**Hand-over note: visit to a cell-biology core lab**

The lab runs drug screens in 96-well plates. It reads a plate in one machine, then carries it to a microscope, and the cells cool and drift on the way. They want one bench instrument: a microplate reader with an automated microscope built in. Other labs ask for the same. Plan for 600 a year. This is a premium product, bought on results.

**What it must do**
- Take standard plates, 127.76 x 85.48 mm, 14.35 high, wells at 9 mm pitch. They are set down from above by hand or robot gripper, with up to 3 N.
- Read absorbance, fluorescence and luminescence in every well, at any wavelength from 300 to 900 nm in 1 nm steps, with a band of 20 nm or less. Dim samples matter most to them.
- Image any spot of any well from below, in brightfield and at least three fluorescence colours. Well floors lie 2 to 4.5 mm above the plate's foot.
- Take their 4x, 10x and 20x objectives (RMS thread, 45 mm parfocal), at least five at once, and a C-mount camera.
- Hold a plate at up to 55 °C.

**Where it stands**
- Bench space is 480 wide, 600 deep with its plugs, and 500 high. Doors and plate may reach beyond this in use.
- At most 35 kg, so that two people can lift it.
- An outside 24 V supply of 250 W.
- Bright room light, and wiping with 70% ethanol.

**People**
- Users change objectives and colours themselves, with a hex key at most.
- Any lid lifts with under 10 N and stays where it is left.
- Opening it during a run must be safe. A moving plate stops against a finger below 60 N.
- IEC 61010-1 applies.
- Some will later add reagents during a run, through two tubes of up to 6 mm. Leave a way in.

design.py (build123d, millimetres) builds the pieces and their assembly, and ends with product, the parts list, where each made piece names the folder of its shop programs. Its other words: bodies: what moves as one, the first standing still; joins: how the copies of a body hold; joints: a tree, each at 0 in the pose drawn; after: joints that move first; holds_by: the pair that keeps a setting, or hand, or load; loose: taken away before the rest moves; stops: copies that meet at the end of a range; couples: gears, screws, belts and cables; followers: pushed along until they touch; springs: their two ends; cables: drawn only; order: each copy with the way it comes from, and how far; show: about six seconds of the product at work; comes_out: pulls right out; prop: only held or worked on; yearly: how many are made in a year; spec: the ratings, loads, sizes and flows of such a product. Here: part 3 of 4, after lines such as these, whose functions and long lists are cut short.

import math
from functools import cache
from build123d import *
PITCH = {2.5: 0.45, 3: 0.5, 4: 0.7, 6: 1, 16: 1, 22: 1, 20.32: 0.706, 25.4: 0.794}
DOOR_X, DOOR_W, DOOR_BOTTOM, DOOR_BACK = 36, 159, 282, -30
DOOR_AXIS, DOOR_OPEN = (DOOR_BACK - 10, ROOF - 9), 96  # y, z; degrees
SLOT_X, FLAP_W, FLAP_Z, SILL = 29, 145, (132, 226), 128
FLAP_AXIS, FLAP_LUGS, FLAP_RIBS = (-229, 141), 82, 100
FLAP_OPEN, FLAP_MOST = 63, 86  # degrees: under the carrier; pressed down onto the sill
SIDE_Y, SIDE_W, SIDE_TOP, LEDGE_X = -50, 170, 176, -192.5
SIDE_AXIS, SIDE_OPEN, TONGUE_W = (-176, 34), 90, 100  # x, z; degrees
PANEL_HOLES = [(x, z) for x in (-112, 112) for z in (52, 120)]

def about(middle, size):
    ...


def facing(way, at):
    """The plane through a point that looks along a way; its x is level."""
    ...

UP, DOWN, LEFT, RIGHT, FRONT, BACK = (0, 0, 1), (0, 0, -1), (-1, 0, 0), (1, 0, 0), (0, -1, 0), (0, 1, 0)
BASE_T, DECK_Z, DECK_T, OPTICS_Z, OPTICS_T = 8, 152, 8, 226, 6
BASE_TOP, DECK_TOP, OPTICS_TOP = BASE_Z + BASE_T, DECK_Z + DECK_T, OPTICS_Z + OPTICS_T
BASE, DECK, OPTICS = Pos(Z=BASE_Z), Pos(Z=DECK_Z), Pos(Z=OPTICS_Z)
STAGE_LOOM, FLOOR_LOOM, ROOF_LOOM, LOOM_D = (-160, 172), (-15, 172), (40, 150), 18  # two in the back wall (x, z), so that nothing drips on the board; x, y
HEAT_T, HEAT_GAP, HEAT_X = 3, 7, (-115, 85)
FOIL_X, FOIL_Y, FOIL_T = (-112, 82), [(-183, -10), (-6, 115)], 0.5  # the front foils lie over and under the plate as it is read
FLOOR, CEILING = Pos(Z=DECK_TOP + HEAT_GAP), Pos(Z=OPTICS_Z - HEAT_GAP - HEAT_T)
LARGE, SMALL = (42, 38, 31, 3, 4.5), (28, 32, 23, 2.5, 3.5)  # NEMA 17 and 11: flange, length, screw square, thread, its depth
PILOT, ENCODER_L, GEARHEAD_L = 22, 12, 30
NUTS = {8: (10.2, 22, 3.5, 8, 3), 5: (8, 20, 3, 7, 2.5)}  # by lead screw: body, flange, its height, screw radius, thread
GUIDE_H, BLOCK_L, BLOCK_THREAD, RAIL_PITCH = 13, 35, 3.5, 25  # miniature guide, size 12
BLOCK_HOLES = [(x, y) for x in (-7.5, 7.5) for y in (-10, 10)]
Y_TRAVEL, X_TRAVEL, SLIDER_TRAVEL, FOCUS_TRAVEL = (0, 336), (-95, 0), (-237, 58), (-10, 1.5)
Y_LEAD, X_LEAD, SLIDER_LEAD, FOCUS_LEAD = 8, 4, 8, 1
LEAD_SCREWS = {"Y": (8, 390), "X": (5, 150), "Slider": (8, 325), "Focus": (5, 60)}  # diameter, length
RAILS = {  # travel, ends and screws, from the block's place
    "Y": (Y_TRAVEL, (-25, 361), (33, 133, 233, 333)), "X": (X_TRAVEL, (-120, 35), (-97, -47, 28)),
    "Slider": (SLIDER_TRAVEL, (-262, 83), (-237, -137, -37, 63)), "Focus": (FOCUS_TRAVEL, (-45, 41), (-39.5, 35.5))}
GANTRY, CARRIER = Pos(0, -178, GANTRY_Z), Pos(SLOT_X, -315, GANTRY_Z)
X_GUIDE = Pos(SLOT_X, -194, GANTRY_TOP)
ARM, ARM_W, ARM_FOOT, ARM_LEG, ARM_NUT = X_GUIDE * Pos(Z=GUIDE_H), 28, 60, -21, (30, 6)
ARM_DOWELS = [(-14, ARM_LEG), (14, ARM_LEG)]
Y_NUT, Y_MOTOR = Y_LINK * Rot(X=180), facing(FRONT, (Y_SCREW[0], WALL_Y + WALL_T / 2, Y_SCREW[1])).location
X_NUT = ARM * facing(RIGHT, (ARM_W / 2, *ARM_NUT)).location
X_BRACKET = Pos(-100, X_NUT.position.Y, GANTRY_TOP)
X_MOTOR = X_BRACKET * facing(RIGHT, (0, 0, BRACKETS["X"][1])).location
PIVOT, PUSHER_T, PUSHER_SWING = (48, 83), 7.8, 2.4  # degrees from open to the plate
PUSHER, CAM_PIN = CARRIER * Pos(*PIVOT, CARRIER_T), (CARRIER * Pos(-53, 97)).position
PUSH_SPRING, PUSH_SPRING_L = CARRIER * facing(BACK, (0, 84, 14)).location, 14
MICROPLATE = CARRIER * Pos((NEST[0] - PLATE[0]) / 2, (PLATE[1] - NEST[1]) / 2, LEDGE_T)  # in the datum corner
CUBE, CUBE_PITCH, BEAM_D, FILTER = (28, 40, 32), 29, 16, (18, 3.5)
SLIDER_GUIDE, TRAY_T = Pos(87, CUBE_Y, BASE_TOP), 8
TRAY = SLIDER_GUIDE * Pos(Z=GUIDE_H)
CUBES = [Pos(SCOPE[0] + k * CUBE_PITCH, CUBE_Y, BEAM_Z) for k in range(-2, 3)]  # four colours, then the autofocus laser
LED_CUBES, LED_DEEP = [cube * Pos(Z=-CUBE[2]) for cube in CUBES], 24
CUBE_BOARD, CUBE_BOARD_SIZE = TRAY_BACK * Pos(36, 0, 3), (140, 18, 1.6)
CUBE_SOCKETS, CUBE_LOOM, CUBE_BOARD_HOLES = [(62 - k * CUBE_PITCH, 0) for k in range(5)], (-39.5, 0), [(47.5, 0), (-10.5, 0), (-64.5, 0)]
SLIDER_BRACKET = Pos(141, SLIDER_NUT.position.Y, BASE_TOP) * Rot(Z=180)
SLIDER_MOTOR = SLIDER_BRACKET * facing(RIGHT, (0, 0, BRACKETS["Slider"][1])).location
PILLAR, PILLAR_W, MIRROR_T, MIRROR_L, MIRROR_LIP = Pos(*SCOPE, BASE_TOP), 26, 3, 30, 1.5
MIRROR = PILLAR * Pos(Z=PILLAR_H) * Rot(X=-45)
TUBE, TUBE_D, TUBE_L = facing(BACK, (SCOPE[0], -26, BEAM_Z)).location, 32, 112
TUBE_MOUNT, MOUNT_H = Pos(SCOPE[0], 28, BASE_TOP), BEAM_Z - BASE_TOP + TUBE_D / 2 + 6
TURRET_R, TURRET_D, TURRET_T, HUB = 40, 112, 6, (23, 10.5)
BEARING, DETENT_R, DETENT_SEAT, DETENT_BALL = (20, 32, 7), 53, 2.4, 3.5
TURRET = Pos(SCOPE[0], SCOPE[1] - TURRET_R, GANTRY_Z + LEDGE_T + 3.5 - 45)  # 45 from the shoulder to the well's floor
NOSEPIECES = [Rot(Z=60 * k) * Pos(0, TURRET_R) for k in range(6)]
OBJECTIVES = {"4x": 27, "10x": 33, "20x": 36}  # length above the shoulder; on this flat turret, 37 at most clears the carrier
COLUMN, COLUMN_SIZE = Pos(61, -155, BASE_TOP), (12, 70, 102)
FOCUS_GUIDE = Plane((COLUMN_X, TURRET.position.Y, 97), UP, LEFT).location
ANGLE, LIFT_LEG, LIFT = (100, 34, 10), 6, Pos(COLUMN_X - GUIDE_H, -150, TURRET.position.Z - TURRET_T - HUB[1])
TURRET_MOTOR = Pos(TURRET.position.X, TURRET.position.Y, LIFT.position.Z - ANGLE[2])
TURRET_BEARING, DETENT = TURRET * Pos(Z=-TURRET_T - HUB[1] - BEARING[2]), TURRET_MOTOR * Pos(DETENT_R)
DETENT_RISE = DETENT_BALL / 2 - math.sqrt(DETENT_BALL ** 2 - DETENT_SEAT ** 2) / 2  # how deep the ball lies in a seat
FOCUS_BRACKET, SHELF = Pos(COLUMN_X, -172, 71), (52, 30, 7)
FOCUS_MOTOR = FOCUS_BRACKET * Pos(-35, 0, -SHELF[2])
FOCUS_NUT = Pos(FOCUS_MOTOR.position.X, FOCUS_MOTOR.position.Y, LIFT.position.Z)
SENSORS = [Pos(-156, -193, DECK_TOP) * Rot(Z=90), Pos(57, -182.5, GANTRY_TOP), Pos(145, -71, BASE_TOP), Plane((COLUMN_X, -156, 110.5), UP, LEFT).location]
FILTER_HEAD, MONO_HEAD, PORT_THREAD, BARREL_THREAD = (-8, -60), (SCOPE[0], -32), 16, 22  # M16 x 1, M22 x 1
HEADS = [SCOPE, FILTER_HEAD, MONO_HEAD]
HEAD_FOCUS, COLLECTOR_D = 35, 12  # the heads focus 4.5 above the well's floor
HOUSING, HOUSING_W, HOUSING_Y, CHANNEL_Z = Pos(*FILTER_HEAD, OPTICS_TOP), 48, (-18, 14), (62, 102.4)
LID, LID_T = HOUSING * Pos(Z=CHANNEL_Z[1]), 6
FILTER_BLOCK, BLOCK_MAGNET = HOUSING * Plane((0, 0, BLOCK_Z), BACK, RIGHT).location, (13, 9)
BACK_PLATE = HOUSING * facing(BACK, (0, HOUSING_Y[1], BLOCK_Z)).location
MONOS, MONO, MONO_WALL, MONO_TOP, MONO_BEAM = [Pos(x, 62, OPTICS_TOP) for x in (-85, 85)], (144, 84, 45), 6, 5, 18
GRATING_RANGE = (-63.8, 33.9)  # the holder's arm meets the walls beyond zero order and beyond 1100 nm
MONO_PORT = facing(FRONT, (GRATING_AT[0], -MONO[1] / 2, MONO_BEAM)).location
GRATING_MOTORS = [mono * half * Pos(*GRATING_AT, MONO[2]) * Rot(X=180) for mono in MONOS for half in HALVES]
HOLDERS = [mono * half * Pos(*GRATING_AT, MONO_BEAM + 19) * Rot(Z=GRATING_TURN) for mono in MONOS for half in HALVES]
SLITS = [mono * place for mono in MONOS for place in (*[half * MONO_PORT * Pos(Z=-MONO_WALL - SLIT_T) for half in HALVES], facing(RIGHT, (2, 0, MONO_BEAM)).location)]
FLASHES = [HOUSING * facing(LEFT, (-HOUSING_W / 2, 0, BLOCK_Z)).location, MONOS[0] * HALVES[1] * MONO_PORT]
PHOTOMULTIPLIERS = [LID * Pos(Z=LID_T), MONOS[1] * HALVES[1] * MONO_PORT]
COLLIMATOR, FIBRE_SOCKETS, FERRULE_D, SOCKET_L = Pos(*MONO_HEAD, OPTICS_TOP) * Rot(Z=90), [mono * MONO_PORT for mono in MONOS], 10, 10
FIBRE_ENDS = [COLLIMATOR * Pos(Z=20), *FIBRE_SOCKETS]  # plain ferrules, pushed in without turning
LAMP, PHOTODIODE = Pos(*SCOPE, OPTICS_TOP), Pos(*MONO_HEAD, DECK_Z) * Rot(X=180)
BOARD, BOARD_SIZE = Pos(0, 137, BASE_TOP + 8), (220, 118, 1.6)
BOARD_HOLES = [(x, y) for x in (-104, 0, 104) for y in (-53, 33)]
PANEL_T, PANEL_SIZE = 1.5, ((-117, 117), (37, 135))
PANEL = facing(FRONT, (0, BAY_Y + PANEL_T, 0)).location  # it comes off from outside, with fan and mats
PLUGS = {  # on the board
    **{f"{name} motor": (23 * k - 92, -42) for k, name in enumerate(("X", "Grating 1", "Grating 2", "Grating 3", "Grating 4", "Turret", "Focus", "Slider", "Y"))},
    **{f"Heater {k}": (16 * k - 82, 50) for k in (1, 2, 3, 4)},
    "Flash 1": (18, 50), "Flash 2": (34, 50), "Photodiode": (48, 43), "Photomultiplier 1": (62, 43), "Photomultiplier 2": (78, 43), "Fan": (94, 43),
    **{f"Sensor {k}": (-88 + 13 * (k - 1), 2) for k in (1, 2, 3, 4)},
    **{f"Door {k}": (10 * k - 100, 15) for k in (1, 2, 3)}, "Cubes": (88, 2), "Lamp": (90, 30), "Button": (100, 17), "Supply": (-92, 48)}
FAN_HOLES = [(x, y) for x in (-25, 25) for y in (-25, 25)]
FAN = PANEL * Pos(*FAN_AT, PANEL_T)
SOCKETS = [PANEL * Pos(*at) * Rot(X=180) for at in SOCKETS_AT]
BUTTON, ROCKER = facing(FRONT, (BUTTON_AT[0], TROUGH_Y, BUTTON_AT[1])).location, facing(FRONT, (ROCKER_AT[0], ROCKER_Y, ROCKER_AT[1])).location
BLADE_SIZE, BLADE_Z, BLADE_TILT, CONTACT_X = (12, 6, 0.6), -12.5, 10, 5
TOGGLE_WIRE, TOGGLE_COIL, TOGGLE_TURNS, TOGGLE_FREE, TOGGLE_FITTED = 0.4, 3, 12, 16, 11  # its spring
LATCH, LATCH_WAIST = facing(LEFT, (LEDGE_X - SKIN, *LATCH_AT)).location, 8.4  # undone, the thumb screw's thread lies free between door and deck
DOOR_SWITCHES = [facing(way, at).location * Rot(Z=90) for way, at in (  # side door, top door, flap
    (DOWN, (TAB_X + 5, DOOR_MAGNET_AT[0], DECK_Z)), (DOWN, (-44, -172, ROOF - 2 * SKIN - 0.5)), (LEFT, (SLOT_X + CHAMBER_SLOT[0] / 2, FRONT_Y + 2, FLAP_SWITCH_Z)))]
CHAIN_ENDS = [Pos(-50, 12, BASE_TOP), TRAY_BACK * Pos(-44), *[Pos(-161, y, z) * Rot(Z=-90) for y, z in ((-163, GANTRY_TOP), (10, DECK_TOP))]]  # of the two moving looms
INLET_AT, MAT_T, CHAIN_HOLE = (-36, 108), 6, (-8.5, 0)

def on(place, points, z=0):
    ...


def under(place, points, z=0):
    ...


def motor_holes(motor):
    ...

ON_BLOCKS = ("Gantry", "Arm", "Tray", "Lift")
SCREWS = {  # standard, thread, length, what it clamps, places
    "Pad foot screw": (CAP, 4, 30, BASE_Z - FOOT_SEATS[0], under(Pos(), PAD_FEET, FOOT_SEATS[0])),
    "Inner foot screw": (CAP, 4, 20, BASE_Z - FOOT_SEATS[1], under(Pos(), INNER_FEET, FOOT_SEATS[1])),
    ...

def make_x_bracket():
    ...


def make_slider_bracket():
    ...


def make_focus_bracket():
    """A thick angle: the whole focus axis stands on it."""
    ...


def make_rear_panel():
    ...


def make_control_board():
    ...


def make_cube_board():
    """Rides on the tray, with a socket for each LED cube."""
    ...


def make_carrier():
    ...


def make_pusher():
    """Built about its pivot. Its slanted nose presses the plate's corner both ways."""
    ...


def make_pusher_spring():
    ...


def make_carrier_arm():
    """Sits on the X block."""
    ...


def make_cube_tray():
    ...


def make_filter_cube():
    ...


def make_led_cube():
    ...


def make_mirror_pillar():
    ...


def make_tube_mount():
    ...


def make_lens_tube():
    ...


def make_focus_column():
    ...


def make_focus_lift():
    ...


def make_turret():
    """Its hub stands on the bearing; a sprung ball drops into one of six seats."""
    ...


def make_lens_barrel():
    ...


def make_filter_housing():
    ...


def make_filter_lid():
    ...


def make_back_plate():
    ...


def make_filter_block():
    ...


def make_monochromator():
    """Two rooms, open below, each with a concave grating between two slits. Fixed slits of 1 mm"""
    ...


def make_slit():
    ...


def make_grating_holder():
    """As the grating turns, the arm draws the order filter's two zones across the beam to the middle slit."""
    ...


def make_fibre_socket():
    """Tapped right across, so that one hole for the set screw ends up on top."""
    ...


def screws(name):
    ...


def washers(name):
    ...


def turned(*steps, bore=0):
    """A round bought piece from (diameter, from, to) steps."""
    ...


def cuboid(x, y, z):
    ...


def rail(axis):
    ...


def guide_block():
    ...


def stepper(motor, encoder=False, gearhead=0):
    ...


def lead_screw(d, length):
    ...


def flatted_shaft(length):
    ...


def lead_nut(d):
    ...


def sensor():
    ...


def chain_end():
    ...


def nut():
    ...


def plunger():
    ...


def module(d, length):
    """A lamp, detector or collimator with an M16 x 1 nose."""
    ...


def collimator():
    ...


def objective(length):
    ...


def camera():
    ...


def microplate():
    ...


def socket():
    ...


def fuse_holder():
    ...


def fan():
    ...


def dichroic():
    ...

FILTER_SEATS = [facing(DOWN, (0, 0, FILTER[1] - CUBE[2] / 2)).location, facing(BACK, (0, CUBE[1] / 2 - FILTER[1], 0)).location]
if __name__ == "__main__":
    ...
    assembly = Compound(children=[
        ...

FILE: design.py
        X_GUIDE * rail("X"),  # X rail-1
        X_GUIDE * guide_block(),  # X block-1
        X_BRACKET * make_x_bracket(),  # X bracket-1
        X_MOTOR * stepper(SMALL),  # X motor-1
        X_MOTOR * lead_screw(*LEAD_SCREWS["X"]),  # X lead screw-1
        X_NUT * lead_nut(5),  # X nut-1
        ARM * make_carrier_arm(),  # Carrier arm-1
        CARRIER * make_carrier(),  # Carrier-1
        *[place * turned((3, 0, 20)) for place in on(ARM, ARM_DOWELS, -14)],  # Carrier dowel
        PUSHER * make_pusher(),  # Pusher-1
        PUSHER * turned((4, -6, 0), (5, 0, 8), (8, 8, 11)),  # Pusher pivot-1
        PUSH_SPRING * make_pusher_spring(),  # Pusher spring-1
        Pos(CAM_PIN.X, CAM_PIN.Y, OPTICS_TOP - 45) * turned((4, 0, 45)),  # Cam pin-1
        MICROPLATE * microplate(),  # Microplate-1
        *[place * sensor() for place in SENSORS],  # Home sensor
        SLIDER_GUIDE * rail("Slider"),  # Slider rail-1
        SLIDER_GUIDE * guide_block(),  # Slider block-1
        SLIDER_BRACKET * make_slider_bracket(),  # Slider bracket-1
        SLIDER_MOTOR * stepper(LARGE),  # Slider motor-1
        SLIDER_MOTOR * lead_screw(*LEAD_SCREWS["Slider"]),  # Slider lead screw-1
        TRAY * make_cube_tray(),  # Cube tray-1
        CUBE_BOARD * make_cube_board(),  # Cube board-1
        *[place * turned((6, -3, 0), bore=3.2) for place in on(CUBE_BOARD, CUBE_BOARD_HOLES)],  # Cube board spacer
        *[place * make_led_cube() for place in LED_CUBES],  # LED cube
        *[place * Pos(Z=CUBE[2] / 2 - LED_DEEP) * turned((BEAM_D, 0, 22)) for place in LED_CUBES[:4]],  # LED
        LED_CUBES[4] * Pos(Z=CUBE[2] / 2 - LED_DEEP) * turned((BEAM_D, 0, 22)),  # Autofocus laser-1
        *[place * make_filter_cube() for place in CUBES],  # Filter cube
        *[place * dichroic() for place in (*CUBES, FILTER_BLOCK)],  # Dichroic
        *[place * seat * turned((FILTER[0], 0, FILTER[1])) for place in (*CUBES[:4], FILTER_BLOCK) for seat in FILTER_SEATS],  # Bandpass filter
        PILLAR * make_mirror_pillar(),  # Mirror pillar-1
        MIRROR * cuboid((-12.5, 12.5), about(0, MIRROR_L), (0, MIRROR_T)),  # Fold mirror-1
        TUBE_MOUNT * make_tube_mount(),  # Tube mount-1
        TUBE * make_lens_tube(),  # Lens tube-1
        TUBE * turned((25, 1, 8)),  # Tube lens-1
        TUBE * Pos(Z=TUBE_L) * camera(),  # Camera-1
        COLUMN * make_focus_column(),  # Focus column-1
        FOCUS_GUIDE * rail("Focus"),  # Focus rail-1
        FOCUS_GUIDE * guide_block(),  # Focus block-1
        FOCUS_BRACKET * make_focus_bracket(),  # Focus bracket-1
        FOCUS_MOTOR * stepper(SMALL),  # Focus motor-1
        FOCUS_MOTOR * lead_screw(*LEAD_SCREWS["Focus"]),  # Focus lead screw-1
        FOCUS_NUT * lead_nut(5),  # Focus nut-1
        LIFT * make_focus_lift(),  # Focus lift-1
        TURRET_MOTOR * stepper(LARGE, True),  # Turret motor-1
        TURRET_MOTOR * Rot(Z=-90) * flatted_shaft(24),  # Turret shaft-1
        TURRET * make_turret(),  # Turret-1

        TURRET_BEARING * turned((23.8, 0, BEARING[2]), bore=BEARING[0]),  # Turret inner ring-1
        TURRET_BEARING * turned((BEARING[1], 0, BEARING[2]), bore=24.3),  # Turret outer ring-1
        DETENT * plunger(),  # Detent-1
        TURRET * Pos(DETENT_R, 0, DETENT_RISE - TURRET_T - DETENT_BALL / 2) * Solid.make_sphere(DETENT_BALL / 2),  # Detent ball-1
        *[TURRET * place * objective(OBJECTIVES["4x"]) for place in NOSEPIECES[:2]],  # Objective 4x
        *[TURRET * place * objective(OBJECTIVES["10x"]) for place in NOSEPIECES[2:4]],  # Objective 10x
        *[TURRET * place * objective(OBJECTIVES["20x"]) for place in NOSEPIECES[4:]],  # Objective 20x
        *[place * make_lens_barrel() for place in on(OPTICS, HEADS)],  # Lens barrel
        *[place * turned((20, -9, -5)) for place in on(OPTICS, HEADS)],  # Head lens
        LAMP * module(24, 22),  # Brightfield lamp-1
        PHOTODIODE * module(22, 14),
        HOUSING * make_filter_housing(),  # Filter housing-1
        LID * make_filter_lid(),  # Filter lid-1
        BACK_PLATE * make_back_plate(),  # Back plate-1
        FILTER_BLOCK * make_filter_block(),  # Filter block-1
        FILTER_BLOCK * facing(RIGHT, (CUBE[0] / 2 - 3, *BLOCK_MAGNET)).location * turned((6, 0, 3)),  # Magnet-1
        *[place * module(32, 80) for place in FLASHES],  # Flash lamp
        *[place * module(28, 60) for place in PHOTOMULTIPLIERS],
        COLLIMATOR * collimator(),  # Fibre collimator-1
        *[place * make_fibre_socket() for place in FIBRE_SOCKETS],  # Fibre socket
        *[place * turned((FERRULE_D, -5.5, SOCKET_L), (13, SOCKET_L, SOCKET_L + 6)) for place in FIBRE_ENDS],  # Fibre end
        *[place * make_monochromator() for place in MONOS],  # Monochromator
        *[place * make_slit() for place in SLITS],  # Slit
        *[place * stepper(SMALL, True, GEARHEAD_L) for place in GRATING_MOTORS],  # Grating motor
        *[place * Pos(Z=MONO[2] - MONO_BEAM - 19) * Rot(Z=-90) * Rot(X=180) * flatted_shaft(15) for place in HOLDERS],  # Grating shaft
        *[place * make_grating_holder() for place in HOLDERS],  # Grating holder
        *[place * cuboid((-6, 0), (-10, 10), (-29, -9)) for place in HOLDERS],  # Grating
        *[place * cuboid((40, 41), (-12, 16.5), (-26, 0)) for place in HOLDERS[::2]],  # Order filter
        BOARD * make_control_board(),  # Control board-1
        *[place * turned((6, -8, 0), bore=3.2) for place in on(BOARD, BOARD_HOLES)],  # Board spacer
        PANEL * make_rear_panel(),  # Rear panel-1
        FAN * fan(),  # Fan-1
        *[place * nut() for place in on(FAN, FAN_HOLES, 15)],  # Fan nut
        FAN * turned((60, 15, 15 + MAT_T)),  # Fan mat-1
        PANEL * Pos(*INLET_AT, PANEL_T) * cuboid((-66, 66), (-18, 18), (0, MAT_T)),  # Inlet mat-1
        *[place * turned((4, -4, 0), bore=3) for place in under(PANEL, PANEL_HOLES, PANEL_T)],  # Panel insert
        *[place * chain_end() for place in CHAIN_ENDS],  # Chain end
        SOCKETS[0] * socket(),  # Power inlet-1
        SOCKETS[1] * fuse_holder(),  # Fuse holder-1
        SOCKETS[2] * socket(),  # Camera socket-1
        *screws("Pad foot screw"),  # Pad foot screw
        *screws("Inner foot screw"),  # Inner foot screw
        *screws("Base post screw"),  # Base post screw
        *screws("Deck post screw"),  # Deck post screw
        *screws("Lower wall screw"),  # Lower wall screw
        *screws("Upper wall screw"),  # Upper wall screw
        *screws("Floor screw"),  # Floor screw
        *screws("Ceiling screw"),  # Ceiling screw
        *screws("Y rail screw"),  # Y rail screw
        *screws("X rail screw"),  # X rail screw
        *screws("Slider rail screw"),  # Slider rail screw
        *screws("Focus rail screw"),  # Focus rail screw
        *screws("Gantry screw"),  # Gantry screw
        *screws("Arm screw"),  # Arm screw
        *screws("Tray screw"),  # Tray screw
        *screws("Lift screw"),  # Lift screw
        *screws("Carrier screw"),  # Carrier screw
        *screws("Y motor screw"),  # Y motor screw
        *screws("X motor screw"),  # X motor screw
        *screws("Slider motor screw"),  # Slider motor screw
        *screws("Focus motor screw"),  # Focus motor screw
        *screws("Turret motor screw"),  # Turret motor screw
        *screws("Grating motor screw"),  # Grating motor screw
        *screws("Y nut screw"),  # Y nut screw
        *screws("X nut screw"),  # X nut screw
        *screws("Slider nut screw"),  # Slider nut screw
        *screws("Focus nut screw"),  # Focus nut screw
        *screws("Y link screw"),  # Y link screw
        *screws("Slider link screw"),  # Slider link screw
        *screws("X bracket screw"),  # X bracket screw
        *screws("Slider bracket screw"),  # Slider bracket screw
        *screws("Focus bracket screw"),  # Focus bracket screw
        *screws("Steady screw"),  # Steady screw
        *screws("Flap bracket screw"),  # Flap bracket screw
        *screws("Sensor screw"),  # Sensor screw
        *screws("Cube screw"),  # Cube screw
        *screws("Pillar screw"),  # Pillar screw
        *screws("Mount screw"),  # Mount screw
        *screws("Column screw"),  # Column screw
        *screws("Tube set screw"),  # Tube set screw
        *screws("Turret set screw"),  # Turret set screw
        *screws("Grating set screw"),  # Grating set screw
        *screws("Housing screw"),  # Housing screw
        *screws("Lid screw"),  # Lid screw
        *screws("Back plate screw"),  # Back plate screw
        *screws("Monochromator screw"),  # Monochromator screw
        *screws("Hood post screw"),  # Hood post screw
        *screws("Hood screw"),  # Hood screw
        *screws("Board screw"),  # Board screw
        *screws("Panel screw"),  # Panel screw
        *screws("Fan screw"),  # Fan screw
        *screws("Hinge screw"),  # Hinge screw
        *screws("Fibre set screw"),  # Fibre set screw
        *screws("Front wall screw"),  # Front wall screw
        *screws("Cube board screw"),  # Cube board screw
        *screws("Chain screw"),  # Chain screw
        *screws("Shipping screw"),  # Shipping screw
        *screws("Spare shipping screw"),  # Spare shipping screw
        *washers("Gantry"),  # Gantry washer
        *washers("Arm"),  # Arm washer
        *washers("Tray"),  # Tray washer
        *washers("Lift"),  # Lift washer
    ])


# ---------------------------------------------------------------- the product
def n(name, *numbers):
    """Copies by their numbers; all of a kind of screw or washer."""
    return [f"{name}-{k}" for k in numbers or range(1, len(SCREWS[name.replace("washer", "screw")][4]) + 1)]


def one(*names):
    return [f"{name}-1" for name in names]


def at(place, x=0, y=0, z=0):
    return [round(v, 2) for v in (place * Pos(x, y, z)).position]


def way(place):
    return [round(v, 4) + 0 for v in place.z_axis.direction]


def put(copies, source=UP, travel=60):
    return {"put": copies, "from": source, "travel": travel}


def drive(name, *numbers):
    """Screws go in along their own axis."""
    return put(n(name, *numbers), way(SCREWS[name][4][numbers[0] - 1 if numbers else 0]), SCREWS[name][2] + 2)


def drive_locked(name):
    screw_step = drive(name + " screw")
    return put(n(name + " washer"), screw_step["from"], 5), screw_step


def group(name, steps, source=UP, travel=150):
    return [{"group": name, "steps": steps}, put(["@" + name], source, travel)]


def thread(male, d, start, end, pitch=None):
    return {"male": male, "d": d, "pitch": pitch or PITCH[d], "from": start, "to": end}


def tapped(d, points, top, deep):
    return [thread(False, d, [x, y, top], [x, y, top - deep]) for x, y in points]


def bought(name, finish, grams, material=None, threads=None):
    return {"bought": name, "finish": finish, "grams": grams, **({"material": material} if material else {}), **({"threads": threads} if threads else {})}


def motor_unit(name, shaft, motor, what, threads=None, more_grams=0):
    unit = f"stepper motor NEMA {17 if motor == LARGE else 11} 24 V {5 if motor == LARGE else 3} W with {what}"
    return {name: bought(unit, "black paint", (280 if motor == LARGE else 110) + more_grams, "steel", tapped(motor[3], motor_holes(motor), 0, motor[4])),
            shaft: {"bought": unit, "finish": "stainless steel", "material": "stainless steel 303", **({"threads": threads} if threads else {})}}


def screw_motor(axis, motor, lead):
    d, length = LEAD_SCREWS[axis]
    return motor_unit(f"{axis} motor", f"{axis} lead screw", motor, f"lead screw Tr{d}x{lead} x {length}", [thread(True, d, [0, 0, 2], [0, 0, length], min(lead, 2))])


def lead_nut_piece(d, lead):
    return bought(f"lead screw flange nut Tr{d}x{lead}", "black plastic", d / 2, "acetal (POM)", [thread(False, d, [0, 0, NUTS[d][2]], [0, 0, -8], min(lead, 2))])


def guide_unit(axis):
    unit = f"miniature linear ball guide size 12 x {RAILS[axis][1][1] - RAILS[axis][1][0]} with end stops"
    return {f"{axis} rail": {"bought": unit, "finish": "stainless steel", "material": "stainless steel 420"},
            f"{axis} block": bought(unit, "stainless steel", 35, "stainless steel 420", tapped(3, BLOCK_HOLES, GUIDE_H, BLOCK_THREAD))}


def axis_joints(name, axis, parent, body, along, travel, lead, motor, after=None):
    """A slide, and the lead screw that drives it. The motors hold by their current, and have no brake"""
    more = {"after": after} if after else {}
    turn = [Vector(along).dot(Vector(way(motor))) * v for v in way(motor)]
    return [{"name": name, "type": "slide", "on": parent, "moves": body, "at": at(motor), "axis": along, "range": list(travel), **more},
            {"name": f"{axis} drive", "type": "hinge", "on": parent, "moves": f"{axis} screw", "at": at(motor), "axis": [-v + 0 for v in turn],
             "range": [v * 360 / lead for v in travel], "holds_by": one(f"{axis} motor", f"{axis} lead screw"), **more}]


ALU, STEEL, COVER, ACETAL = "aluminium 6061-T6", "galvanised steel DX51D", "PC-ABS V0", "acetal (POM)"
WHITE, BLACK = "#f1f1f1 plastic", "black anodised"
MADE = {
    (COVER, WHITE): ["Upper shell", "Lower shell", "Top door", "Side door", "Flap"],
    (ALU, "aluminium"): ["Base plate", "Deck post", "Hood post"],
    (ALU, BLACK): ["Stage deck", "Optics deck", "Side wall", "Back wall", "Heated floor", "Heated ceiling", "Gantry", "Nut link", "Carrier arm", "Carrier", "Cube tray",
                   "LED cube", "Filter cube", "Mirror pillar", "Tube mount", "Lens tube", "Focus column", "Focus lift", "Turret", "Lens barrel", "Filter housing",
                   "Filter lid", "Filter block", "Monochromator", "Grating holder", "Focus bracket", "Front wall", "Fibre socket"],
    (STEEL, "zinc steel"): ["X bracket", "Slider bracket", "Flap bracket", "Rear panel", "Back plate"], (STEEL, "red paint"): ["Shipping angle"],
    ("ABS", "black plastic"): ["Flap liner"], ("foam", "black rubber"): ["Slot gasket", "Hinge cup", "Door seal"],
    (ACETAL, "black plastic"): ["Pusher", "Screw steady"], (ACETAL, WHITE): ["Port plug"],
    ("stainless steel 304", "stainless steel"): ["Flap pin", "Pusher spring", "Slit"],
    ("stainless spring steel 301", "stainless steel"): ["Flap spring"], ("FR4", "green plastic"): ["Control board", "Cube board"]}
THREADS = {"Lens barrel": [thread(True, BARREL_THREAD, [0, 0, 2], [0, 0, OPTICS_T]), thread(False, PORT_THREAD, [0, 0, OPTICS_T], [0, 0, -5])],
           "Fibre socket": [thread(True, PORT_THREAD, [0, 0, -1.5], [0, 0, -5.5])], "Monochromator": [thread(False, PORT_THREAD, at(MONO_PORT), at(MONO_PORT, z=-MONO_WALL))],
           "Optics deck": tapped(BARREL_THREAD, HEADS, OPTICS_T, OPTICS_T)}
NOSE = [thread(True, PORT_THREAD, [0, 0, 0], [0, 0, -5.5])]
TORQUE_HINGE, EJECT = "torque hinge 0.45 N m with knurled shaft", "push button switch 22 mm snap-in 3 N, lit"
POWER = f"rocker switch 24 V 16 A snap-in 4.5 N, lit, with spring of wire {TOGGLE_WIRE}, outer {TOGGLE_COIL}, free length {TOGGLE_FREE}, {TOGGLE_TURNS} active coils, rate 1.24 N/mm"
GRATINGS = range(1, 5)
CUBE_SET = [*n("LED cube", *range(1, 6)), *n("LED", 1, 2, 3, 4), "Autofocus laser-1", *n("Filter cube", *range(1, 6)), *n("Dichroic", *range(1, 6)), *n("Bandpass filter", *range(1, 9))]
OBJECTIVE_SET = [copy for power in OBJECTIVES for copy in n(f"Objective {power}", 1, 2)]
HEATERS = ["Floor foil-1", "Rear foil-1", "Ceiling foil-1", "Rear foil-2"]
LATCH_TURNS, OBJECTIVE_TURNS, TURRET_DOWN = 8 * 360, 7 * 360, {"Focus drive": FOCUS_TRAVEL[0] * 360 / FOCUS_LEAD}
HEATER = "self-adhesive etched foil heater 24 V 30 W with thermistor and thermal fuse, {}"
PLUNGER = "ball plunger M6 x 20, ball 3.5, 3 N, with thread lock"


def cube_steps(name, k, place, filters):
    """A cube takes its dichroic from the side, then its two filters."""
    steps = [put([name]), put(n("Dichroic", k), way(place * Rot(Y=90)), 30)]
    return steps + [put(n("Bandpass filter", number), way(place * seat), 10) for number, seat in zip(filters, FILTER_SEATS)]


def monochromator_steps(k):
    pair = (2 * k - 1, 2 * k)
    return [put(n("Monochromator", k)), put(n("Slit", 3 * k - 2, 3 * k - 1, 3 * k), DOWN), *[put([f"Grating motor-{g}", f"Grating shaft-{g}"]) for g in pair],
            drive("Grating motor screw", *range(8 * k - 7, 8 * k + 1)),
            *[step for g in pair for step in group(f"grating {g}", [put(n("Grating holder", g)), put(n("Grating", g) + n("Order filter", k) * (g % 2), way(HOLDERS[g - 1] * Rot(Y=90)), 20)], DOWN, 50)],
            *[drive("Grating set screw", g) for g in pair], put(n("Fibre socket", k), FRONT, 10), put(n(("Flash lamp", "Photomultiplier")[k - 1], 2), BACK, 10)]


FOCUS_STEPS = [
    put(one("Focus column")), put(one("Focus rail", "Focus block"), LEFT), drive("Focus rail screw"), put(n("Home sensor", 4), LEFT), drive("Sensor screw", 4),
    put(one("Focus bracket"), LEFT), drive("Focus bracket screw"), put(one("Focus motor", "Focus lead screw"), DOWN, 100), drive("Focus motor screw"),
    put(one("Focus lift")), *drive_locked("Lift"), put(one("Focus nut")), drive("Focus nut screw"),
    put(one("Turret motor", "Turret shaft"), DOWN, 100), drive("Turret motor screw"), put(one("Detent", "Detent ball"), UP, 30),
    *group("turret", [put(one("Turret")), put(one("Turret inner ring", "Turret outer ring"), DOWN, 10)]), drive("Turret set screw"), put(OBJECTIVE_SET, UP, 10)]
BASE_STEPS = [
    put(one("Base plate")), put(n("Base dowel", *range(1, 7))), put(n("Chain end", 1)), drive("Chain screw", 1),
    put(n("Shipping angle", 1, 2)), drive("Shipping screw"), drive("Spare shipping screw"),
    put(one("Slider rail", "Slider block")), drive("Slider rail screw"), put(n("Home sensor", 3)), drive("Sensor screw", 3),
    *group("slider", [put(one("Cube tray")), put(n("Chain end", 2), BACK), drive("Chain screw", 2), put(n("Cube board spacer", 1, 2, 3), BACK), put(one("Cube board"), BACK), drive("Cube board screw"),
                      put(n("Nut link", 2)), drive("Slider link screw"), put(n("Large nut", 2), LEFT), drive("Slider nut screw")]), *drive_locked("Tray"),
    *group("slider drive", [put(one("Slider bracket")), put(one("Slider motor", "Slider lead screw"), RIGHT, 340), drive("Slider motor screw")], RIGHT, 380), drive("Slider bracket screw"),
    put(n("LED cube", *range(1, 6))), put([*n("LED", 1, 2, 3, 4), "Autofocus laser-1"]),
    *[step for k in range(1, 6) for step in group(f"cube {k}", cube_steps(f"Filter cube-{k}", k, CUBES[k - 1], (2 * k - 1, 2 * k) if k < 5 else ()))], drive("Cube screw"),
    put(one("Mirror pillar")), drive("Pillar screw"), put(one("Fold mirror")),
    put(n("Board spacer", *range(1, 7))), put(one("Control board"), UP, 120), drive("Board screw"),
    *group("camera", [put(one("Tube mount")), put(one("Lens tube"), BACK, 80), drive("Tube set screw"), put(one("Tube lens"), FRONT, 20), put(one("Camera"), BACK, 10)]), drive("Mount screw"),
    *group("focus", FOCUS_STEPS), drive("Column screw"), put(n("Deck post", 1, 2, 3, 4)), drive("Base post screw")]
STAGE_STEPS = [
    put(one("Stage deck")), put(one("Photodiode", "Door switch", "Hinge cup"), DOWN, 10), put(one("Catch magnet"), LEFT, 10), put(n("Chain end", 4)), drive("Chain screw", 4), put(n("Heater spacer", 1, 2, 3, 4)),
    *group("floor", [put(one("Heated floor")), put(HEATERS[:2], DOWN), put(one("Collecting lens"))]), drive("Floor screw"),
    *[put([f"Y rail-{k}", f"Y block-{k}"]) for k in (1, 2)], drive("Y rail screw"), put(n("Home sensor", 1)), drive("Sensor screw", 1),
    *group("gantry", [put(one("Gantry")), put(one("X rail", "X block")), drive("X rail screw"), put(n("Home sensor", 2)), drive("Sensor screw", 2),
                      *group("arm", [put(one("Carrier arm")), put(one("X nut"), RIGHT), drive("X nut screw")]), *drive_locked("Arm"),
                      *group("X drive", [put(one("X bracket")), put(one("X motor", "X lead screw"), LEFT, 160), drive("X motor screw")], LEFT, 220), drive("X bracket screw"),
                      put(n("Chain end", 3)), drive("Chain screw", 3), put(n("Nut link", 1)), drive("Y link screw"), put(n("Large nut", 1), FRONT), drive("Y nut screw")]), *drive_locked("Gantry"),
    *group("Y drive", [put(one("Back wall")), put(n("Grommet", 1, 2), BACK, 15), put(one("Y motor", "Y lead screw"), BACK, 400), drive("Y motor screw")], BACK, 420),
    put(one("Screw steady"), FRONT), drive("Steady screw"), put(n("Side wall", 1, 2)), drive("Lower wall screw"),
    put(one("Front wall"), FRONT), drive("Front wall screw"), put(one("Slot gasket"), FRONT), put(n("Door switch", 3), LEFT, 15)]
REAR_STEPS = [
    put(one("Rear panel")), put(one("Fan"), FRONT), drive("Fan screw"), put(n("Fan nut", 1, 2, 3, 4), FRONT, 10), put(one("Fan mat", "Inlet mat"), FRONT),
    put(one("Power inlet", "Fuse holder", "Camera socket"), BACK, 40)]
OPTICS_STEPS = [
    put(one("Optics deck")), put(one("Roof grommet"), UP, 15), put(one("Cam pin")), put(n("Lens barrel", 1, 2, 3), DOWN, 10), put(n("Head lens", 1, 2, 3), DOWN, 10),
    *group("filter optics", [put(one("Filter housing")), put(one("Filter lid")), drive("Lid screw"), put(one("Back plate"), BACK), drive("Back plate screw"),
                             put(n("Flash lamp", 1), LEFT, 10), put(n("Photomultiplier", 1), UP, 10)]), drive("Housing screw"),
    *[step for k in (1, 2) for step in group(f"monochromator {k}", monochromator_steps(k))], drive("Monochromator screw"),
    put(one("Brightfield lamp", "Fibre collimator"), UP, 10), *[step for k, end in enumerate(FIBRE_ENDS, 1) for step in (put(n("Fibre end", k), way(end), 18), drive("Fibre set screw", k))],
    put(n("Hood post", 1, 2, 3)), drive("Hood post screw"), put(n("Heater spacer", 5, 6, 7, 8), DOWN),
    *group("ceiling", [put(one("Heated ceiling")), put(HEATERS[2:])], DOWN), drive("Ceiling screw"),
    *group("filter block", [*cube_steps("Filter block-1", 6, FILTER_BLOCK, (9, 10)), put(one("Magnet"), BACK, 10)], FRONT, 40)]


def cable(*points, d=3, finish="black rubber"):
    """Through points on the frame, or (body, point)."""
    points = [p if isinstance(p[0], str) else ("frame", p) for p in points]
    spots = [Vector(*p) for _, p in points]
    ways = [(spots[min(k + 1, len(spots) - 1)] - spots[max(k - 1, 0)]).normalized() for k in range(len(spots))]
    return {"d": d, "finish": finish, "through": [[body, [round(v, 1) for v in p], [round(v, 2) for v in w]] for (body, p), w in zip(points, ways)]}


def lead(plug, *points):
    """A sheathed cable from a part to its plug on the board."""
    return cable(*points, at(BOARD, *PLUGS[plug], 22), at(BOARD, *PLUGS[plug], 5))


def down_the_back(x):
    return (x, 190, 245), (x, 214, 228), (x, 214, 155), (x, 190, 143), (x, 165, 120)


def out_of_chamber(hole):
    """Through a grommet in the back wall, and down in a loop that drips behind the board."""
    x, z = hole
    return (x, 184, z - 3), (x, 204, z - 2), (x + 4, 222, 158), (0.85 * x, 210, 145), (0.85 * x, 185, 146), (0.75 * x, 140, 110)


OVER_THE_CUBES = ((100, -110, 130), (100, -50, 138), (100, 30, 125))
GANTRY_CHAIN = (*[("gantry", at(CHAIN_ENDS[2], x, 0, 6.5)) for x in (-4, 5)], ("gantry", (-161, -180, 176)), (-161, -166, 165), (-161, -60, 164.5), *[at(CHAIN_ENDS[3], x, 0, 6.5) for x in (5, -4)])
GANTRY_LOOP = (*GANTRY_CHAIN, (-161, 60, 163), (-151, 160, 163), *out_of_chamber(STAGE_LOOM))
SLIDER_CHAIN = (*[("slider", at(CHAIN_ENDS[1], x, 0, 6.5)) for x in (5, -4)], ("slider", (70, -18, 50)), (84, -3, 45), (68, 12, 43), *[at(CHAIN_ENDS[0], x, 0, 6.5) for x in (5, -4)])
TO_THE_ROCKER = [(135, 120, 90), (140, -4, 110), (140, -100, 95), (128, -175, 62)]
CABLES = [
    cable(at(SOCKETS[0], 3, 0, -20), (-66, 170, 80), (-54, 168, 80), at(SOCKETS[1], -3, 0, -28), finish="red rubber"),
    cable(at(SOCKETS[1], 3, 0, -28), (-38, 158, 76), (20, 150, 82), *TO_THE_ROCKER, at(ROCKER, 0, 0, -16), finish="red rubber"),
    cable(at(ROCKER, -CONTACT_X, 0, -16), *[(x - 6, y, z) for x, y, z in TO_THE_ROCKER[::-1]], (20, 144, 78), (-94, 160, 66), at(BOARD, PLUGS["Supply"][0] - 2.5, PLUGS["Supply"][1], 6), finish="red rubber"),
    cable(at(SOCKETS[0], -3, 0, -20), (-80, 166, 76), (-89, 168, 62), at(BOARD, PLUGS["Supply"][0] + 2.5, PLUGS["Supply"][1], 6)),
    cable(at(ROCKER, CONTACT_X, -3, -16), *[(x - 3, y, z - 4) for x, y, z in TO_THE_ROCKER[::-1]], (20, 147, 74), (-86, 160, 64), at(BOARD, PLUGS["Supply"][0] + 2.5, PLUGS["Supply"][1], 6)),  # the rocker's lamp
    cable(at(TUBE, z=TUBE_L + 42), (-34, 145, 104), (-24, 166, 86), at(SOCKETS[2], z=-20), d=4),
    lead("Button", at(BUTTON, z=-12), (166, -233, 204), (186, -232, 198), (194, -190, 180), (194, -150, 145), (175, -60, 125), (130, 80, 100)),
    lead("Fan", at(FAN, 30, -22, 10), (103, 186, 74)),
    lead("Y motor", at(Y_MOTOR, 0, -21, -25), (145, 218, 152), (135, 185, 140), (115, 130, 100)),
    lead("X motor", ("gantry", at(X_MOTOR, z=-32)), ("gantry", (-142, -156, 196)), ("gantry", (-156, -149, 188)), *GANTRY_LOOP),
    lead("Slider motor", at(SLIDER_MOTOR, -21, 0, -25), (150, 50, 75)),
    lead("Focus motor", at(FOCUS_MOTOR, 0, -14, -20), (30, -194, 50), (85, -190, 70), *OVER_THE_CUBES),
    lead("Turret motor", ("lift", at(TURRET_MOTOR, 21, 0, -30)), (15, -118, 70), (60, -104, 85), *OVER_THE_CUBES),
    lead("Sensor 1", at(SENSORS[0], 8, 0, 3), (-153, -140, 164), (-153, 0, 164), (-152, 160, 166), *out_of_chamber(STAGE_LOOM)),
    lead("Sensor 2", ("gantry", at(SENSORS[1], 0, 5, 3)), ("gantry", (54, -150, 182)), ("gantry", (40, -146, 182)), ("gantry", (-50, -146, 182)), ("gantry", (-150, -145, 184)),
         *GANTRY_LOOP),
    lead("Sensor 3", at(SENSORS[2], 8, 0, 3), (170, -76, 45), (176, -60, 105), (140, 40, 115), (0, 62, 70)),
    lead("Sensor 4", at(SENSORS[3], 8, 0, 3), (52, -160, 143), (75, -150, 145), *OVER_THE_CUBES, (0, 66, 72)),
    *[cable(*[("slider", p) for p in (at(cube, 0, 8, -4), at(cube, 0, 22, -4), at(CUBE_BOARD, x, 8, 12), at(CUBE_BOARD, x, y, 4))], d=2) for cube, (x, y) in zip(LED_CUBES, CUBE_SOCKETS)],
    lead("Cubes", *[("slider", at(CUBE_BOARD, x, 0, z)) for x, z in ((CUBE_LOOM[0], 4), (CUBE_LOOM[0] - 5, 13), (-66, 11))], *SLIDER_CHAIN, (-74, 32, 48), (-50, 60, 58), (60, 66, 60)),
    *[cable(*chain[1:-1], d=8, finish="black plastic") for chain in (GANTRY_CHAIN, SLIDER_CHAIN)],
    lead("Door 1", at(DOOR_SWITCHES[0], -8, 0, 3), (-178, 50, 146), (-140, 110, 110)),
    lead("Door 2", at(DOOR_SWITCHES[1], -8, 0, 3), (-52, -90, 418), (-70, 20, 395), (-55, 130, 300), *down_the_back(-62)),
    lead("Door 3", at(DOOR_SWITCHES[2], 0, 5, 3), (88, -218, 198), (92, -218.5, 190), (92, -219.5, 172), *[(x, -220.7, 162) for x in (80, 60, -135, -155)],
         *[(-169.5, y, 162) for y in (-205, -185, 130, 150)], *out_of_chamber(STAGE_LOOM)),
    lead("Photodiode", at(PHOTODIODE, z=14), (-18, -20, 133), (20, 60, 130), (70, 150, 100)),
    *[lead(f"Heater {k}", at(FLOOR, x, y[1], -FOIL_T), (x, y[1] + 15, 163), (x, 160, 163), *out_of_chamber(FLOOR_LOOM)) for k, x, y in zip((1, 2), (-18, -12), FOIL_Y)],
    *[lead(f"Heater {k}", at(CEILING, x, y[1], HEAT_T + FOIL_T), (x, y[1] + 15, 223), (*ROOF_LOOM, 224), (*ROOF_LOOM, 240), *down_the_back(30 - 8 * k)) for k, x, y in zip((3, 4), (37, 43), FOIL_Y)],
    *[lead(f"Grating {k} motor", at(motor, z=-GEARHEAD_L - 44), at(motor, z=-GEARHEAD_L - 58), *down_the_back(x)) for k, (motor, x) in enumerate(zip(GRATING_MOTORS, (-85, -75, 8, 14)), 1)],
    lead("Lamp", at(LAMP, z=22), (-45, -95, 264), (-125, -90, 262), (-172, 0, 245), (-165, 130, 245), *down_the_back(-95)),
    lead("Flash 1", at(FLASHES[0], z=80), (-135, -55, 305), (-176, 0, 252), (-168, 135, 250), *down_the_back(-90)),
    lead("Flash 2", at(FLASHES[1], z=80), *down_the_back(-38)[1:]),
    lead("Photomultiplier 1", at(PHOTOMULTIPLIERS[0], z=60), (-4, -40, 412), (0, 100, 300), *down_the_back(22)),
    lead("Photomultiplier 2", at(PHOTOMULTIPLIERS[1], z=60), (126, 174, 250), *down_the_back(112)),
    *[cable(at(FIBRE_ENDS[0], z=SOCKET_L + 6), at(FIBRE_ENDS[0], z=34), *bow, at(end, z=30), at(end, z=SOCKET_L + 6), d=4, finish="stainless steel")
      for end, bow in zip(FIBRE_ENDS[1:], ([(-70, -30, 315), (-118, -34, 290), (-132, -30, 262)], [(0, -30, 308), (30, -34, 286), (38, -30, 262)]))]]

product = {
    "name": "Cell imaging multimode microplate reader",
    "yearly": 600,
    "pieces": {
        **{name: {"folder": name.lower().replace(" ", "_"), "material": material, "finish": finish, **({"threads": THREADS[name]} if name in THREADS else {})}
           for (material, finish), names in MADE.items() for name in names},
        **{name: {"bought": f"TAPPING {d}x{length}" if standard == "TAPPING" else f"{standard} M{d}x{length}"} for name, (standard, d, length, *_) in SCREWS.items()},
        **{f"{name} washer": bought("lock washer DIN 7980 M3", "blackened steel", 0.1, "steel") for name in ON_BLOCKS},
        **guide_unit("Y"), **guide_unit("X"), **guide_unit("Slider"), **guide_unit("Focus"),
        **screw_motor("Y", LARGE, Y_LEAD), **screw_motor("X", SMALL, X_LEAD), **screw_motor("Slider", LARGE, SLIDER_LEAD), **screw_motor("Focus", SMALL, FOCUS_LEAD),
        **motor_unit("Turret motor", "Turret shaft", LARGE, "index encoder"),
        # A full step moves a grating 0.8 nm, a microstep 0.05
        **motor_unit("Grating motor", "Grating shaft", SMALL, "backlash-free 50:1 gearhead and index encoder", more_grams=90),
        "Turret inner ring": {"bought": "BEARING 6804"}, "Turret outer ring": {"bought": "BEARING 6804"},
        "Detent": bought(PLUNGER, "stainless steel", 3, "stainless steel 303", [thread(True, 6, [0, 0, 0], [0, 0, 20])]), "Detent ball": bought(PLUNGER, "stainless steel", 0.2, "stainless steel 420"),
        "Large nut": lead_nut_piece(8, Y_LEAD), "X nut": lead_nut_piece(5, X_LEAD), "Focus nut": lead_nut_piece(5, FOCUS_LEAD),
        "Hinge leaf": bought(TORQUE_HINGE, "zinc steel", 15, "zinc"), "Hinge shaft": bought(TORQUE_HINGE, "stainless steel", 2, "steel"),
        "Eject switch": bought(EJECT, "grey plastic", 8, "PC"), "Eject button": bought(EJECT, "black plastic", 2, "PC"),
        "Power switch": bought(POWER, "black plastic", 6, "PA6"), "Rocker": bought(POWER, "black plastic", 1, "PA6"),
        "Rocker plunger": bought(POWER, "white plastic", 0.1, "PA6"), "Rocker spring": bought(POWER, "steel", 0.1, "spring steel"), "Contact blade": bought(POWER, "brass", 0.4, "brass C260"),
        "Base dowel": {"bought": "ISO2338 3x12"}, "Carrier dowel": {"bought": "ISO2338 3x20"}, "Cam pin": {"bought": "ISO2338 4x45"},
        "Magnet": {"bought": "MAGNET 6x3"}, "Catch magnet": {"bought": "MAGNET 6x3"}, "Door magnet": {"bought": "MAGNET 6x2"},
        "Fan nut": {"bought": "ISO4032 M4"}, "Panel insert": {"bought": "INSERT M3x4"}, "Plug ring": {"bought": "ORING 5.5x1.5"},
        "Door pivot": bought("shoulder screw 4x5 M3", "stainless steel", 2, "stainless steel 303", [thread(True, 3, [0, 0, 0], [0, 0, -6])]),
        "Door switch": bought("self-adhesive reed switch 1 A, normally open", "black plastic", 2, "ABS"),
        "Chain end": bought("end bracket of a micro drag chain 5 x 7, bend radius 10", "black plastic", 1, "PA6"),
        "Fan mat": bought("self-adhesive open-cell black filter mat 60 round x 6", "black rubber", 1, "foam"),  # the mats keep out dust and room light
        "Inlet mat": bought("self-adhesive open-cell black filter mat 132 x 36 x 6", "black rubber", 1, "foam"),
        "Thumb screw": bought("captive knurled thumb screw M4x12 with waisted shank", "blackened steel", 7, "steel", [thread(True, 4, [0, 0, -LATCH_WAIST], [0, 0, -12])]),
        "Pusher pivot": bought("shoulder screw 5x8 M4", "stainless steel", 3, "stainless steel 303", [thread(True, 4, [0, 0, 0], [0, 0, -6])]),
        "Pad foot": bought("screw-on foot 16 x 10 with steel washer", "black rubber", 3, "rubber"),
        "Inner foot": bought("screw-on foot 20 x 22 with steel washer", "black rubber", 8, "rubber"),
        "Grommet": bought("membrane cable grommet 18 x 8", "black rubber", 1, "rubber"), "Roof grommet": bought("membrane cable grommet 18 x 6", "black rubber", 1, "rubber"),
        "Heater spacer": bought("insulating spacer 8 x 3.2 x 7", "white plastic", 0.4, "PEEK"), "Board spacer": bought("spacer 6 x 3.2 x 8", "white plastic", 0.2, "PA6"),
        "Spring spacer": bought("spacer 5 x 3.2 x 25", "white plastic", 0.4, "PA6"), "Cube board spacer": bought("spacer 6 x 3.2 x 3", "white plastic", 0.1, "PA6"),
        **{name: bought(HEATER.format(shape), "#c8651e plastic", 15, "silicone")
           for name, shape in (("Floor foil", "194 x 173, 7 openings"), ("Ceiling foil", "194 x 173, 3 openings"), ("Rear foil", "194 x 121"))},
        "Home sensor": bought("reflective optical sensor 5 V", "black plastic", 2, "PC"),
        "Microplate": {**bought("96-well microplate", "clear", 65, "PS medical"), "prop": True},
        "LED": bought("LED module with collimator, driver and plug 5 V 1 W", "aluminium", 8, "aluminium"), "Autofocus laser": bought("laser diode module with plug 785 nm 5 V 0.1 W", "brass", 12, "brass"),
        "Dichroic": bought("mounted dichroic mirror 23 x 22", "clear", 5, "glass"), "Bandpass filter": bought("bandpass filter 18 x 3.5", "clear", 2, "glass"),
        "Fold mirror": bought("front surface mirror 25 x 30 x 3", "chrome", 6, "glass"),
        "Tube lens": bought("achromatic lens 25, f 125", "clear", 9, "glass"), "Head lens": bought(f"fused silica lens 20, f {HEAD_FOCUS}", "clear", 3, "glass"),
        "Collecting lens": bought("fused silica lens 12, f 15", "clear", 1, "glass"),
        "Order filter": bought("order-sorting filter 28.5 x 26 x 1, long-pass zones from 320 and 550 nm", "clear", 2, "glass"),
        "Camera": bought("monochrome CMOS camera C-mount 5 V 3 W", "black paint", 110, "aluminium", [thread(False, 25.4, [0, 0, 0], [0, 0, 5])]),
        **{f"Objective {power}": bought(f"microscope objective {power} RMS, long working distance", "chrome", 70, "brass", [thread(True, 20.32, [0, 0, 0], [0, 0, -4.5])]) for power in OBJECTIVES},
        "Brightfield lamp": bought("white LED lamp module 5 V 1 W", "aluminium", 25, "aluminium", NOSE),
        "Photodiode": bought("silicon photodiode 10 x 10 in a shielded mount", "black paint", 15, "aluminium", NOSE),
        "Flash lamp": bought("xenon flash lamp module 24 V 5 W with reference photodiode", "aluminium", 150, "aluminium", NOSE),
        "Photomultiplier": bought("photomultiplier module with its own supply 5 V 0.2 W", "black paint", 80, "aluminium", NOSE),
        "Fibre end": bought("plain ferrule 10 of a forked quartz fibre bundle", "stainless steel", 12, "stainless steel 303"),
        "Fibre collimator": bought("quartz fibre collimator with socket for a ferrule 10", "stainless steel", 35, "stainless steel 303", [*NOSE, thread(False, 3, [0, 10, 25], [0, 5, 25])]),
        "Grating": bought("concave holographic grating 20 x 20, 1200 lines", "chrome", 6, "glass"),

        "Fan": bought("fan 60 x 15 24 V 2 W", "black plastic", 40, "PBT-GF30"),
        "Fuse holder": bought("panel fuse holder snap-in with screw cap and fuse 5 x 20 T 12.5 A", "black plastic", 8, "PA6"),
        "Power inlet": bought("DC power socket 24 V 15 A snap-in", "black plastic", 8, "PA6"), "Camera socket": bought("USB 3 panel socket snap-in", "black plastic", 8, "PA6")},
    "bodies": {
        "frame": one("Base plate"),
        "top door": ["Top door-1", "Door magnet-2", *n("Hinge shaft", 1, 2)], "flap": [*one("Flap", "Flap pin", "Flap liner"), "Door magnet-3"],
        "side door": ["Side door-1", *n("Door magnet", 1, 4)], "thumb screw": one("Thumb screw"),
        "button": one("Eject button"), "rocker": one("Rocker", "Rocker spring"), **{f"plug {k}": [f"Port plug-{k}", f"Plug ring-{k}"] for k in (1, 2)},
        "gantry": [*one("Gantry", "X rail", "X bracket", "X motor", "Nut link", "Large nut"), *n("Y block", 1, 2), "Home sensor-2", "Sensor screw-2", "Chain end-3", "Chain screw-3", *n("Gantry washer"),
                   *[c for name in ("Gantry", "X rail", "X bracket", "X motor", "Y link", "Y nut") for c in n(name + " screw")]],
        "carrier": [*one("Carrier", "Carrier arm", "X block", "X nut", "Pusher pivot", "Pusher spring"), *n("Arm screw"), *n("Arm washer"), *n("Carrier screw"), *n("X nut screw"), *n("Carrier dowel", 1, 2)],
        "pusher": one("Pusher"), "plate": one("Microplate"),
        "slider": [*one("Cube tray", "Slider block", "Cube board"), "Nut link-2", "Large nut-2", "Chain end-2", "Chain screw-2", *n("Cube board spacer", 1, 2, 3), *CUBE_SET, *n("Tray washer"),
                   *[c for name in ("Tray", "Cube", "Cube board", "Slider link", "Slider nut") for c in n(name + " screw")]],
        "lift": [*one("Focus lift", "Focus block", "Focus nut", "Turret motor", "Turret outer ring", "Detent"), *n("Lift screw"), *n("Lift washer"), *n("Focus nut screw"), *n("Turret motor screw")],
        "turret": [*one("Turret", "Turret shaft", "Turret set screw", "Turret inner ring"), *[copy for copy in OBJECTIVE_SET if copy != "Objective 4x-2"]],
        "objective": n("Objective 4x", 2), "detent": one("Detent ball"), "rocker plunger": one("Rocker plunger"), "contact blade": one("Contact blade"),
        **{f"{axis} screw": one(f"{axis} lead screw") for axis in RAILS},
        **{f"grating {k}": [f"{name}-{k}" for name in ("Grating holder", "Grating shaft", "Grating", "Grating set screw")] + n("Order filter", (k + 1) // 2) * (k % 2) for k in GRATINGS},
        "filter block": [*one("Filter block", "Magnet"), "Dichroic-6", *n("Bandpass filter", 9, 10)]},
    "joins": [
        *[[pin, holder, "press"] for pin, holder in (("Hinge shaft-1", "Top door-1"), ("Hinge shaft-2", "Top door-1"), ("Flap pin-1", "Flap-1"),
                                                     ("Cam pin-1", "Optics deck-1"), one("Turret inner ring", "Turret"),
                                                     *zip(n("Base dowel", *range(1, 7)), 6 * one("Base plate")), *zip(n("Panel insert", 1, 2, 3, 4), 4 * one("Lower shell")))],
        *[[*one(a, b), "snap"] for a, b in (("Eject switch", "Lower shell"), ("Power switch", "Lower shell"), ("Power inlet", "Rear panel"), ("Fuse holder", "Rear panel"), ("Camera socket", "Rear panel"))],
        *[[a, b, "glue"] for a, b in (
            *zip(HEATERS, 2 * one("Heated floor") + 2 * one("Heated ceiling")),
            *zip([*n("LED", 1, 2, 3, 4), "Autofocus laser-1"], n("LED cube", *range(1, 6))),
            *zip(n("Dichroic", *range(1, 7)), n("Filter cube", *range(1, 6)) + one("Filter block")),
            *zip(n("Bandpass filter", *range(1, 11)), n("Filter cube", 1, 1, 2, 2, 3, 3, 4, 4) + 2 * one("Filter block")),
            *zip(n("Slit", *range(1, 7)), n("Monochromator", 1, 1, 1, 2, 2, 2)), *zip(n("Grating", *GRATINGS), n("Grating holder", *GRATINGS)),
            *zip(n("Head lens", 1, 2, 3), n("Lens barrel", 1, 2, 3)), one("Tube lens", "Lens tube"), one("Fold mirror", "Mirror pillar"), one("Magnet", "Filter block"),
            *zip(n("Door switch", 1, 2, 3), one("Stage deck", "Upper shell", "Front wall")), *zip(n("Door magnet", 1, 2, 3, 4), one("Side door", "Top door", "Flap liner", "Side door")),
            *zip(n("Order filter", 1, 2), n("Grating holder", 1, 3)), *zip(n("Carrier dowel", 1, 2), 2 * one("Carrier arm")), one("Turret outer ring", "Focus lift"),
            one("Collecting lens", "Heated floor"), one("Catch magnet", "Stage deck"), one("Flap liner", "Flap"), one("Slot gasket", "Front wall"), one("Hinge cup", "Stage deck"),
            one("Door seal", "Base plate"), one("Fan mat", "Fan"), one("Inlet mat", "Rear panel"))]],
    "joints": [
        # Both stage motors run at a third of their current, so that the carrier stalls on a finger at about 45 N.
        *axis_joints("carrier in", "Y", "frame", "gantry", BACK, Y_TRAVEL, Y_LEAD, Y_MOTOR),
        *axis_joints("carrier across", "X", "gantry", "carrier", RIGHT, X_TRAVEL, X_LEAD, X_MOTOR, {"Y drive": 220 * 360 / Y_LEAD}),
        # With the side door shut, the motor keeps to the 116 mm that bring each cube onto the axis. Its switch puts the drivers
        # of slider, turret and focus to sleep: the tray is drawn out by hand, turning its steep screw.
        *axis_joints("cubes", "Slider", "frame", "slider", RIGHT, SLIDER_TRAVEL, SLIDER_LEAD, SLIDER_MOTOR, {"door screw": LATCH_TURNS, "side door": SIDE_OPEN}),
        *axis_joints("focus", "Focus", "frame", "lift", UP, FOCUS_TRAVEL, FOCUS_LEAD, FOCUS_MOTOR),
        # The turret turns only when it is down, and its motor lets go over the last degree, so that the ball draws it home.
        {"name": "turret", "type": "hinge", "on": "lift", "moves": "turret", "at": at(TURRET), "axis": UP, "after": TURRET_DOWN, "holds_by": one("Detent ball", "Turret")},
        {"name": "detent", "type": "slide", "on": "lift", "moves": "detent", "at": at(DETENT), "axis": DOWN, "range": [0, round(DETENT_RISE, 2)], "holds_by": one("Detent", "Detent ball")},
        # Each objective is changed at the place nearest the side door: unscrewed, drawn toward the door under the heated floor, and down past the turret's rim.
        {"name": "objective", "type": "screw", "on": "turret", "moves": "objective", "at": at(TURRET * NOSEPIECES[1]), "axis": UP, "pitch": PITCH[20.32], "range": [0, OBJECTIVE_TURNS],
         "comes_out": True, "after": {**TURRET_DOWN, "door screw": LATCH_TURNS, "side door": SIDE_OPEN}},
        *[{"name": f"grating {k}", "type": "hinge", "on": "frame", "moves": f"grating {k}", "at": at(HOLDERS[k - 1]), "axis": UP, "range": list(GRATING_RANGE),
           "holds_by": [f"Grating motor-{k}", f"Grating shaft-{k}"]} for k in GRATINGS],
        {"name": "flap", "type": "hinge", "on": "frame", "moves": "flap", "at": [SLOT_X, *FLAP_AXIS], "axis": RIGHT, "range": [-FLAP_OPEN, FLAP_MOST - FLAP_OPEN]},
        # With no plate in the nest, the pusher swings on to 3.8 degrees and rests on the carrier
        {"name": "pusher", "type": "hinge", "on": "carrier", "moves": "pusher", "at": at(PUSHER), "axis": UP, "range": [0, PUSHER_SWING]},
        {"name": "plate", "type": "slide", "on": "carrier", "moves": "plate", "at": at(MICROPLATE), "axis": UP, "range": [0, 20], "loose": True},
        {"name": "top door", "type": "hinge", "on": "frame", "moves": "top door", "at": [DOOR_X, *DOOR_AXIS], "axis": LEFT, "range": [0, DOOR_OPEN], "holds_by": one("Hinge leaf", "Hinge shaft")},
        {"name": "door screw", "type": "screw", "on": "frame", "moves": "thumb screw", "at": at(LATCH), "axis": LEFT, "pitch": PITCH[4], "range": [0, LATCH_TURNS], "comes_out": True},
        {"name": "side door", "type": "hinge", "on": "frame", "moves": "side door", "at": [SIDE_AXIS[0], SIDE_Y, SIDE_AXIS[1]], "axis": FRONT, "range": [0, SIDE_OPEN],
         "after": {"door screw": LATCH_TURNS}, "holds_by": one("Thumb screw", "Side door")},
        {"name": "filter block", "type": "slide", "on": "frame", "moves": "filter block", "at": at(FILTER_BLOCK), "axis": FRONT, "range": [0, 60], "comes_out": True,
         "after": {"top door": DOOR_OPEN}, "holds_by": one("Magnet", "Back plate")},
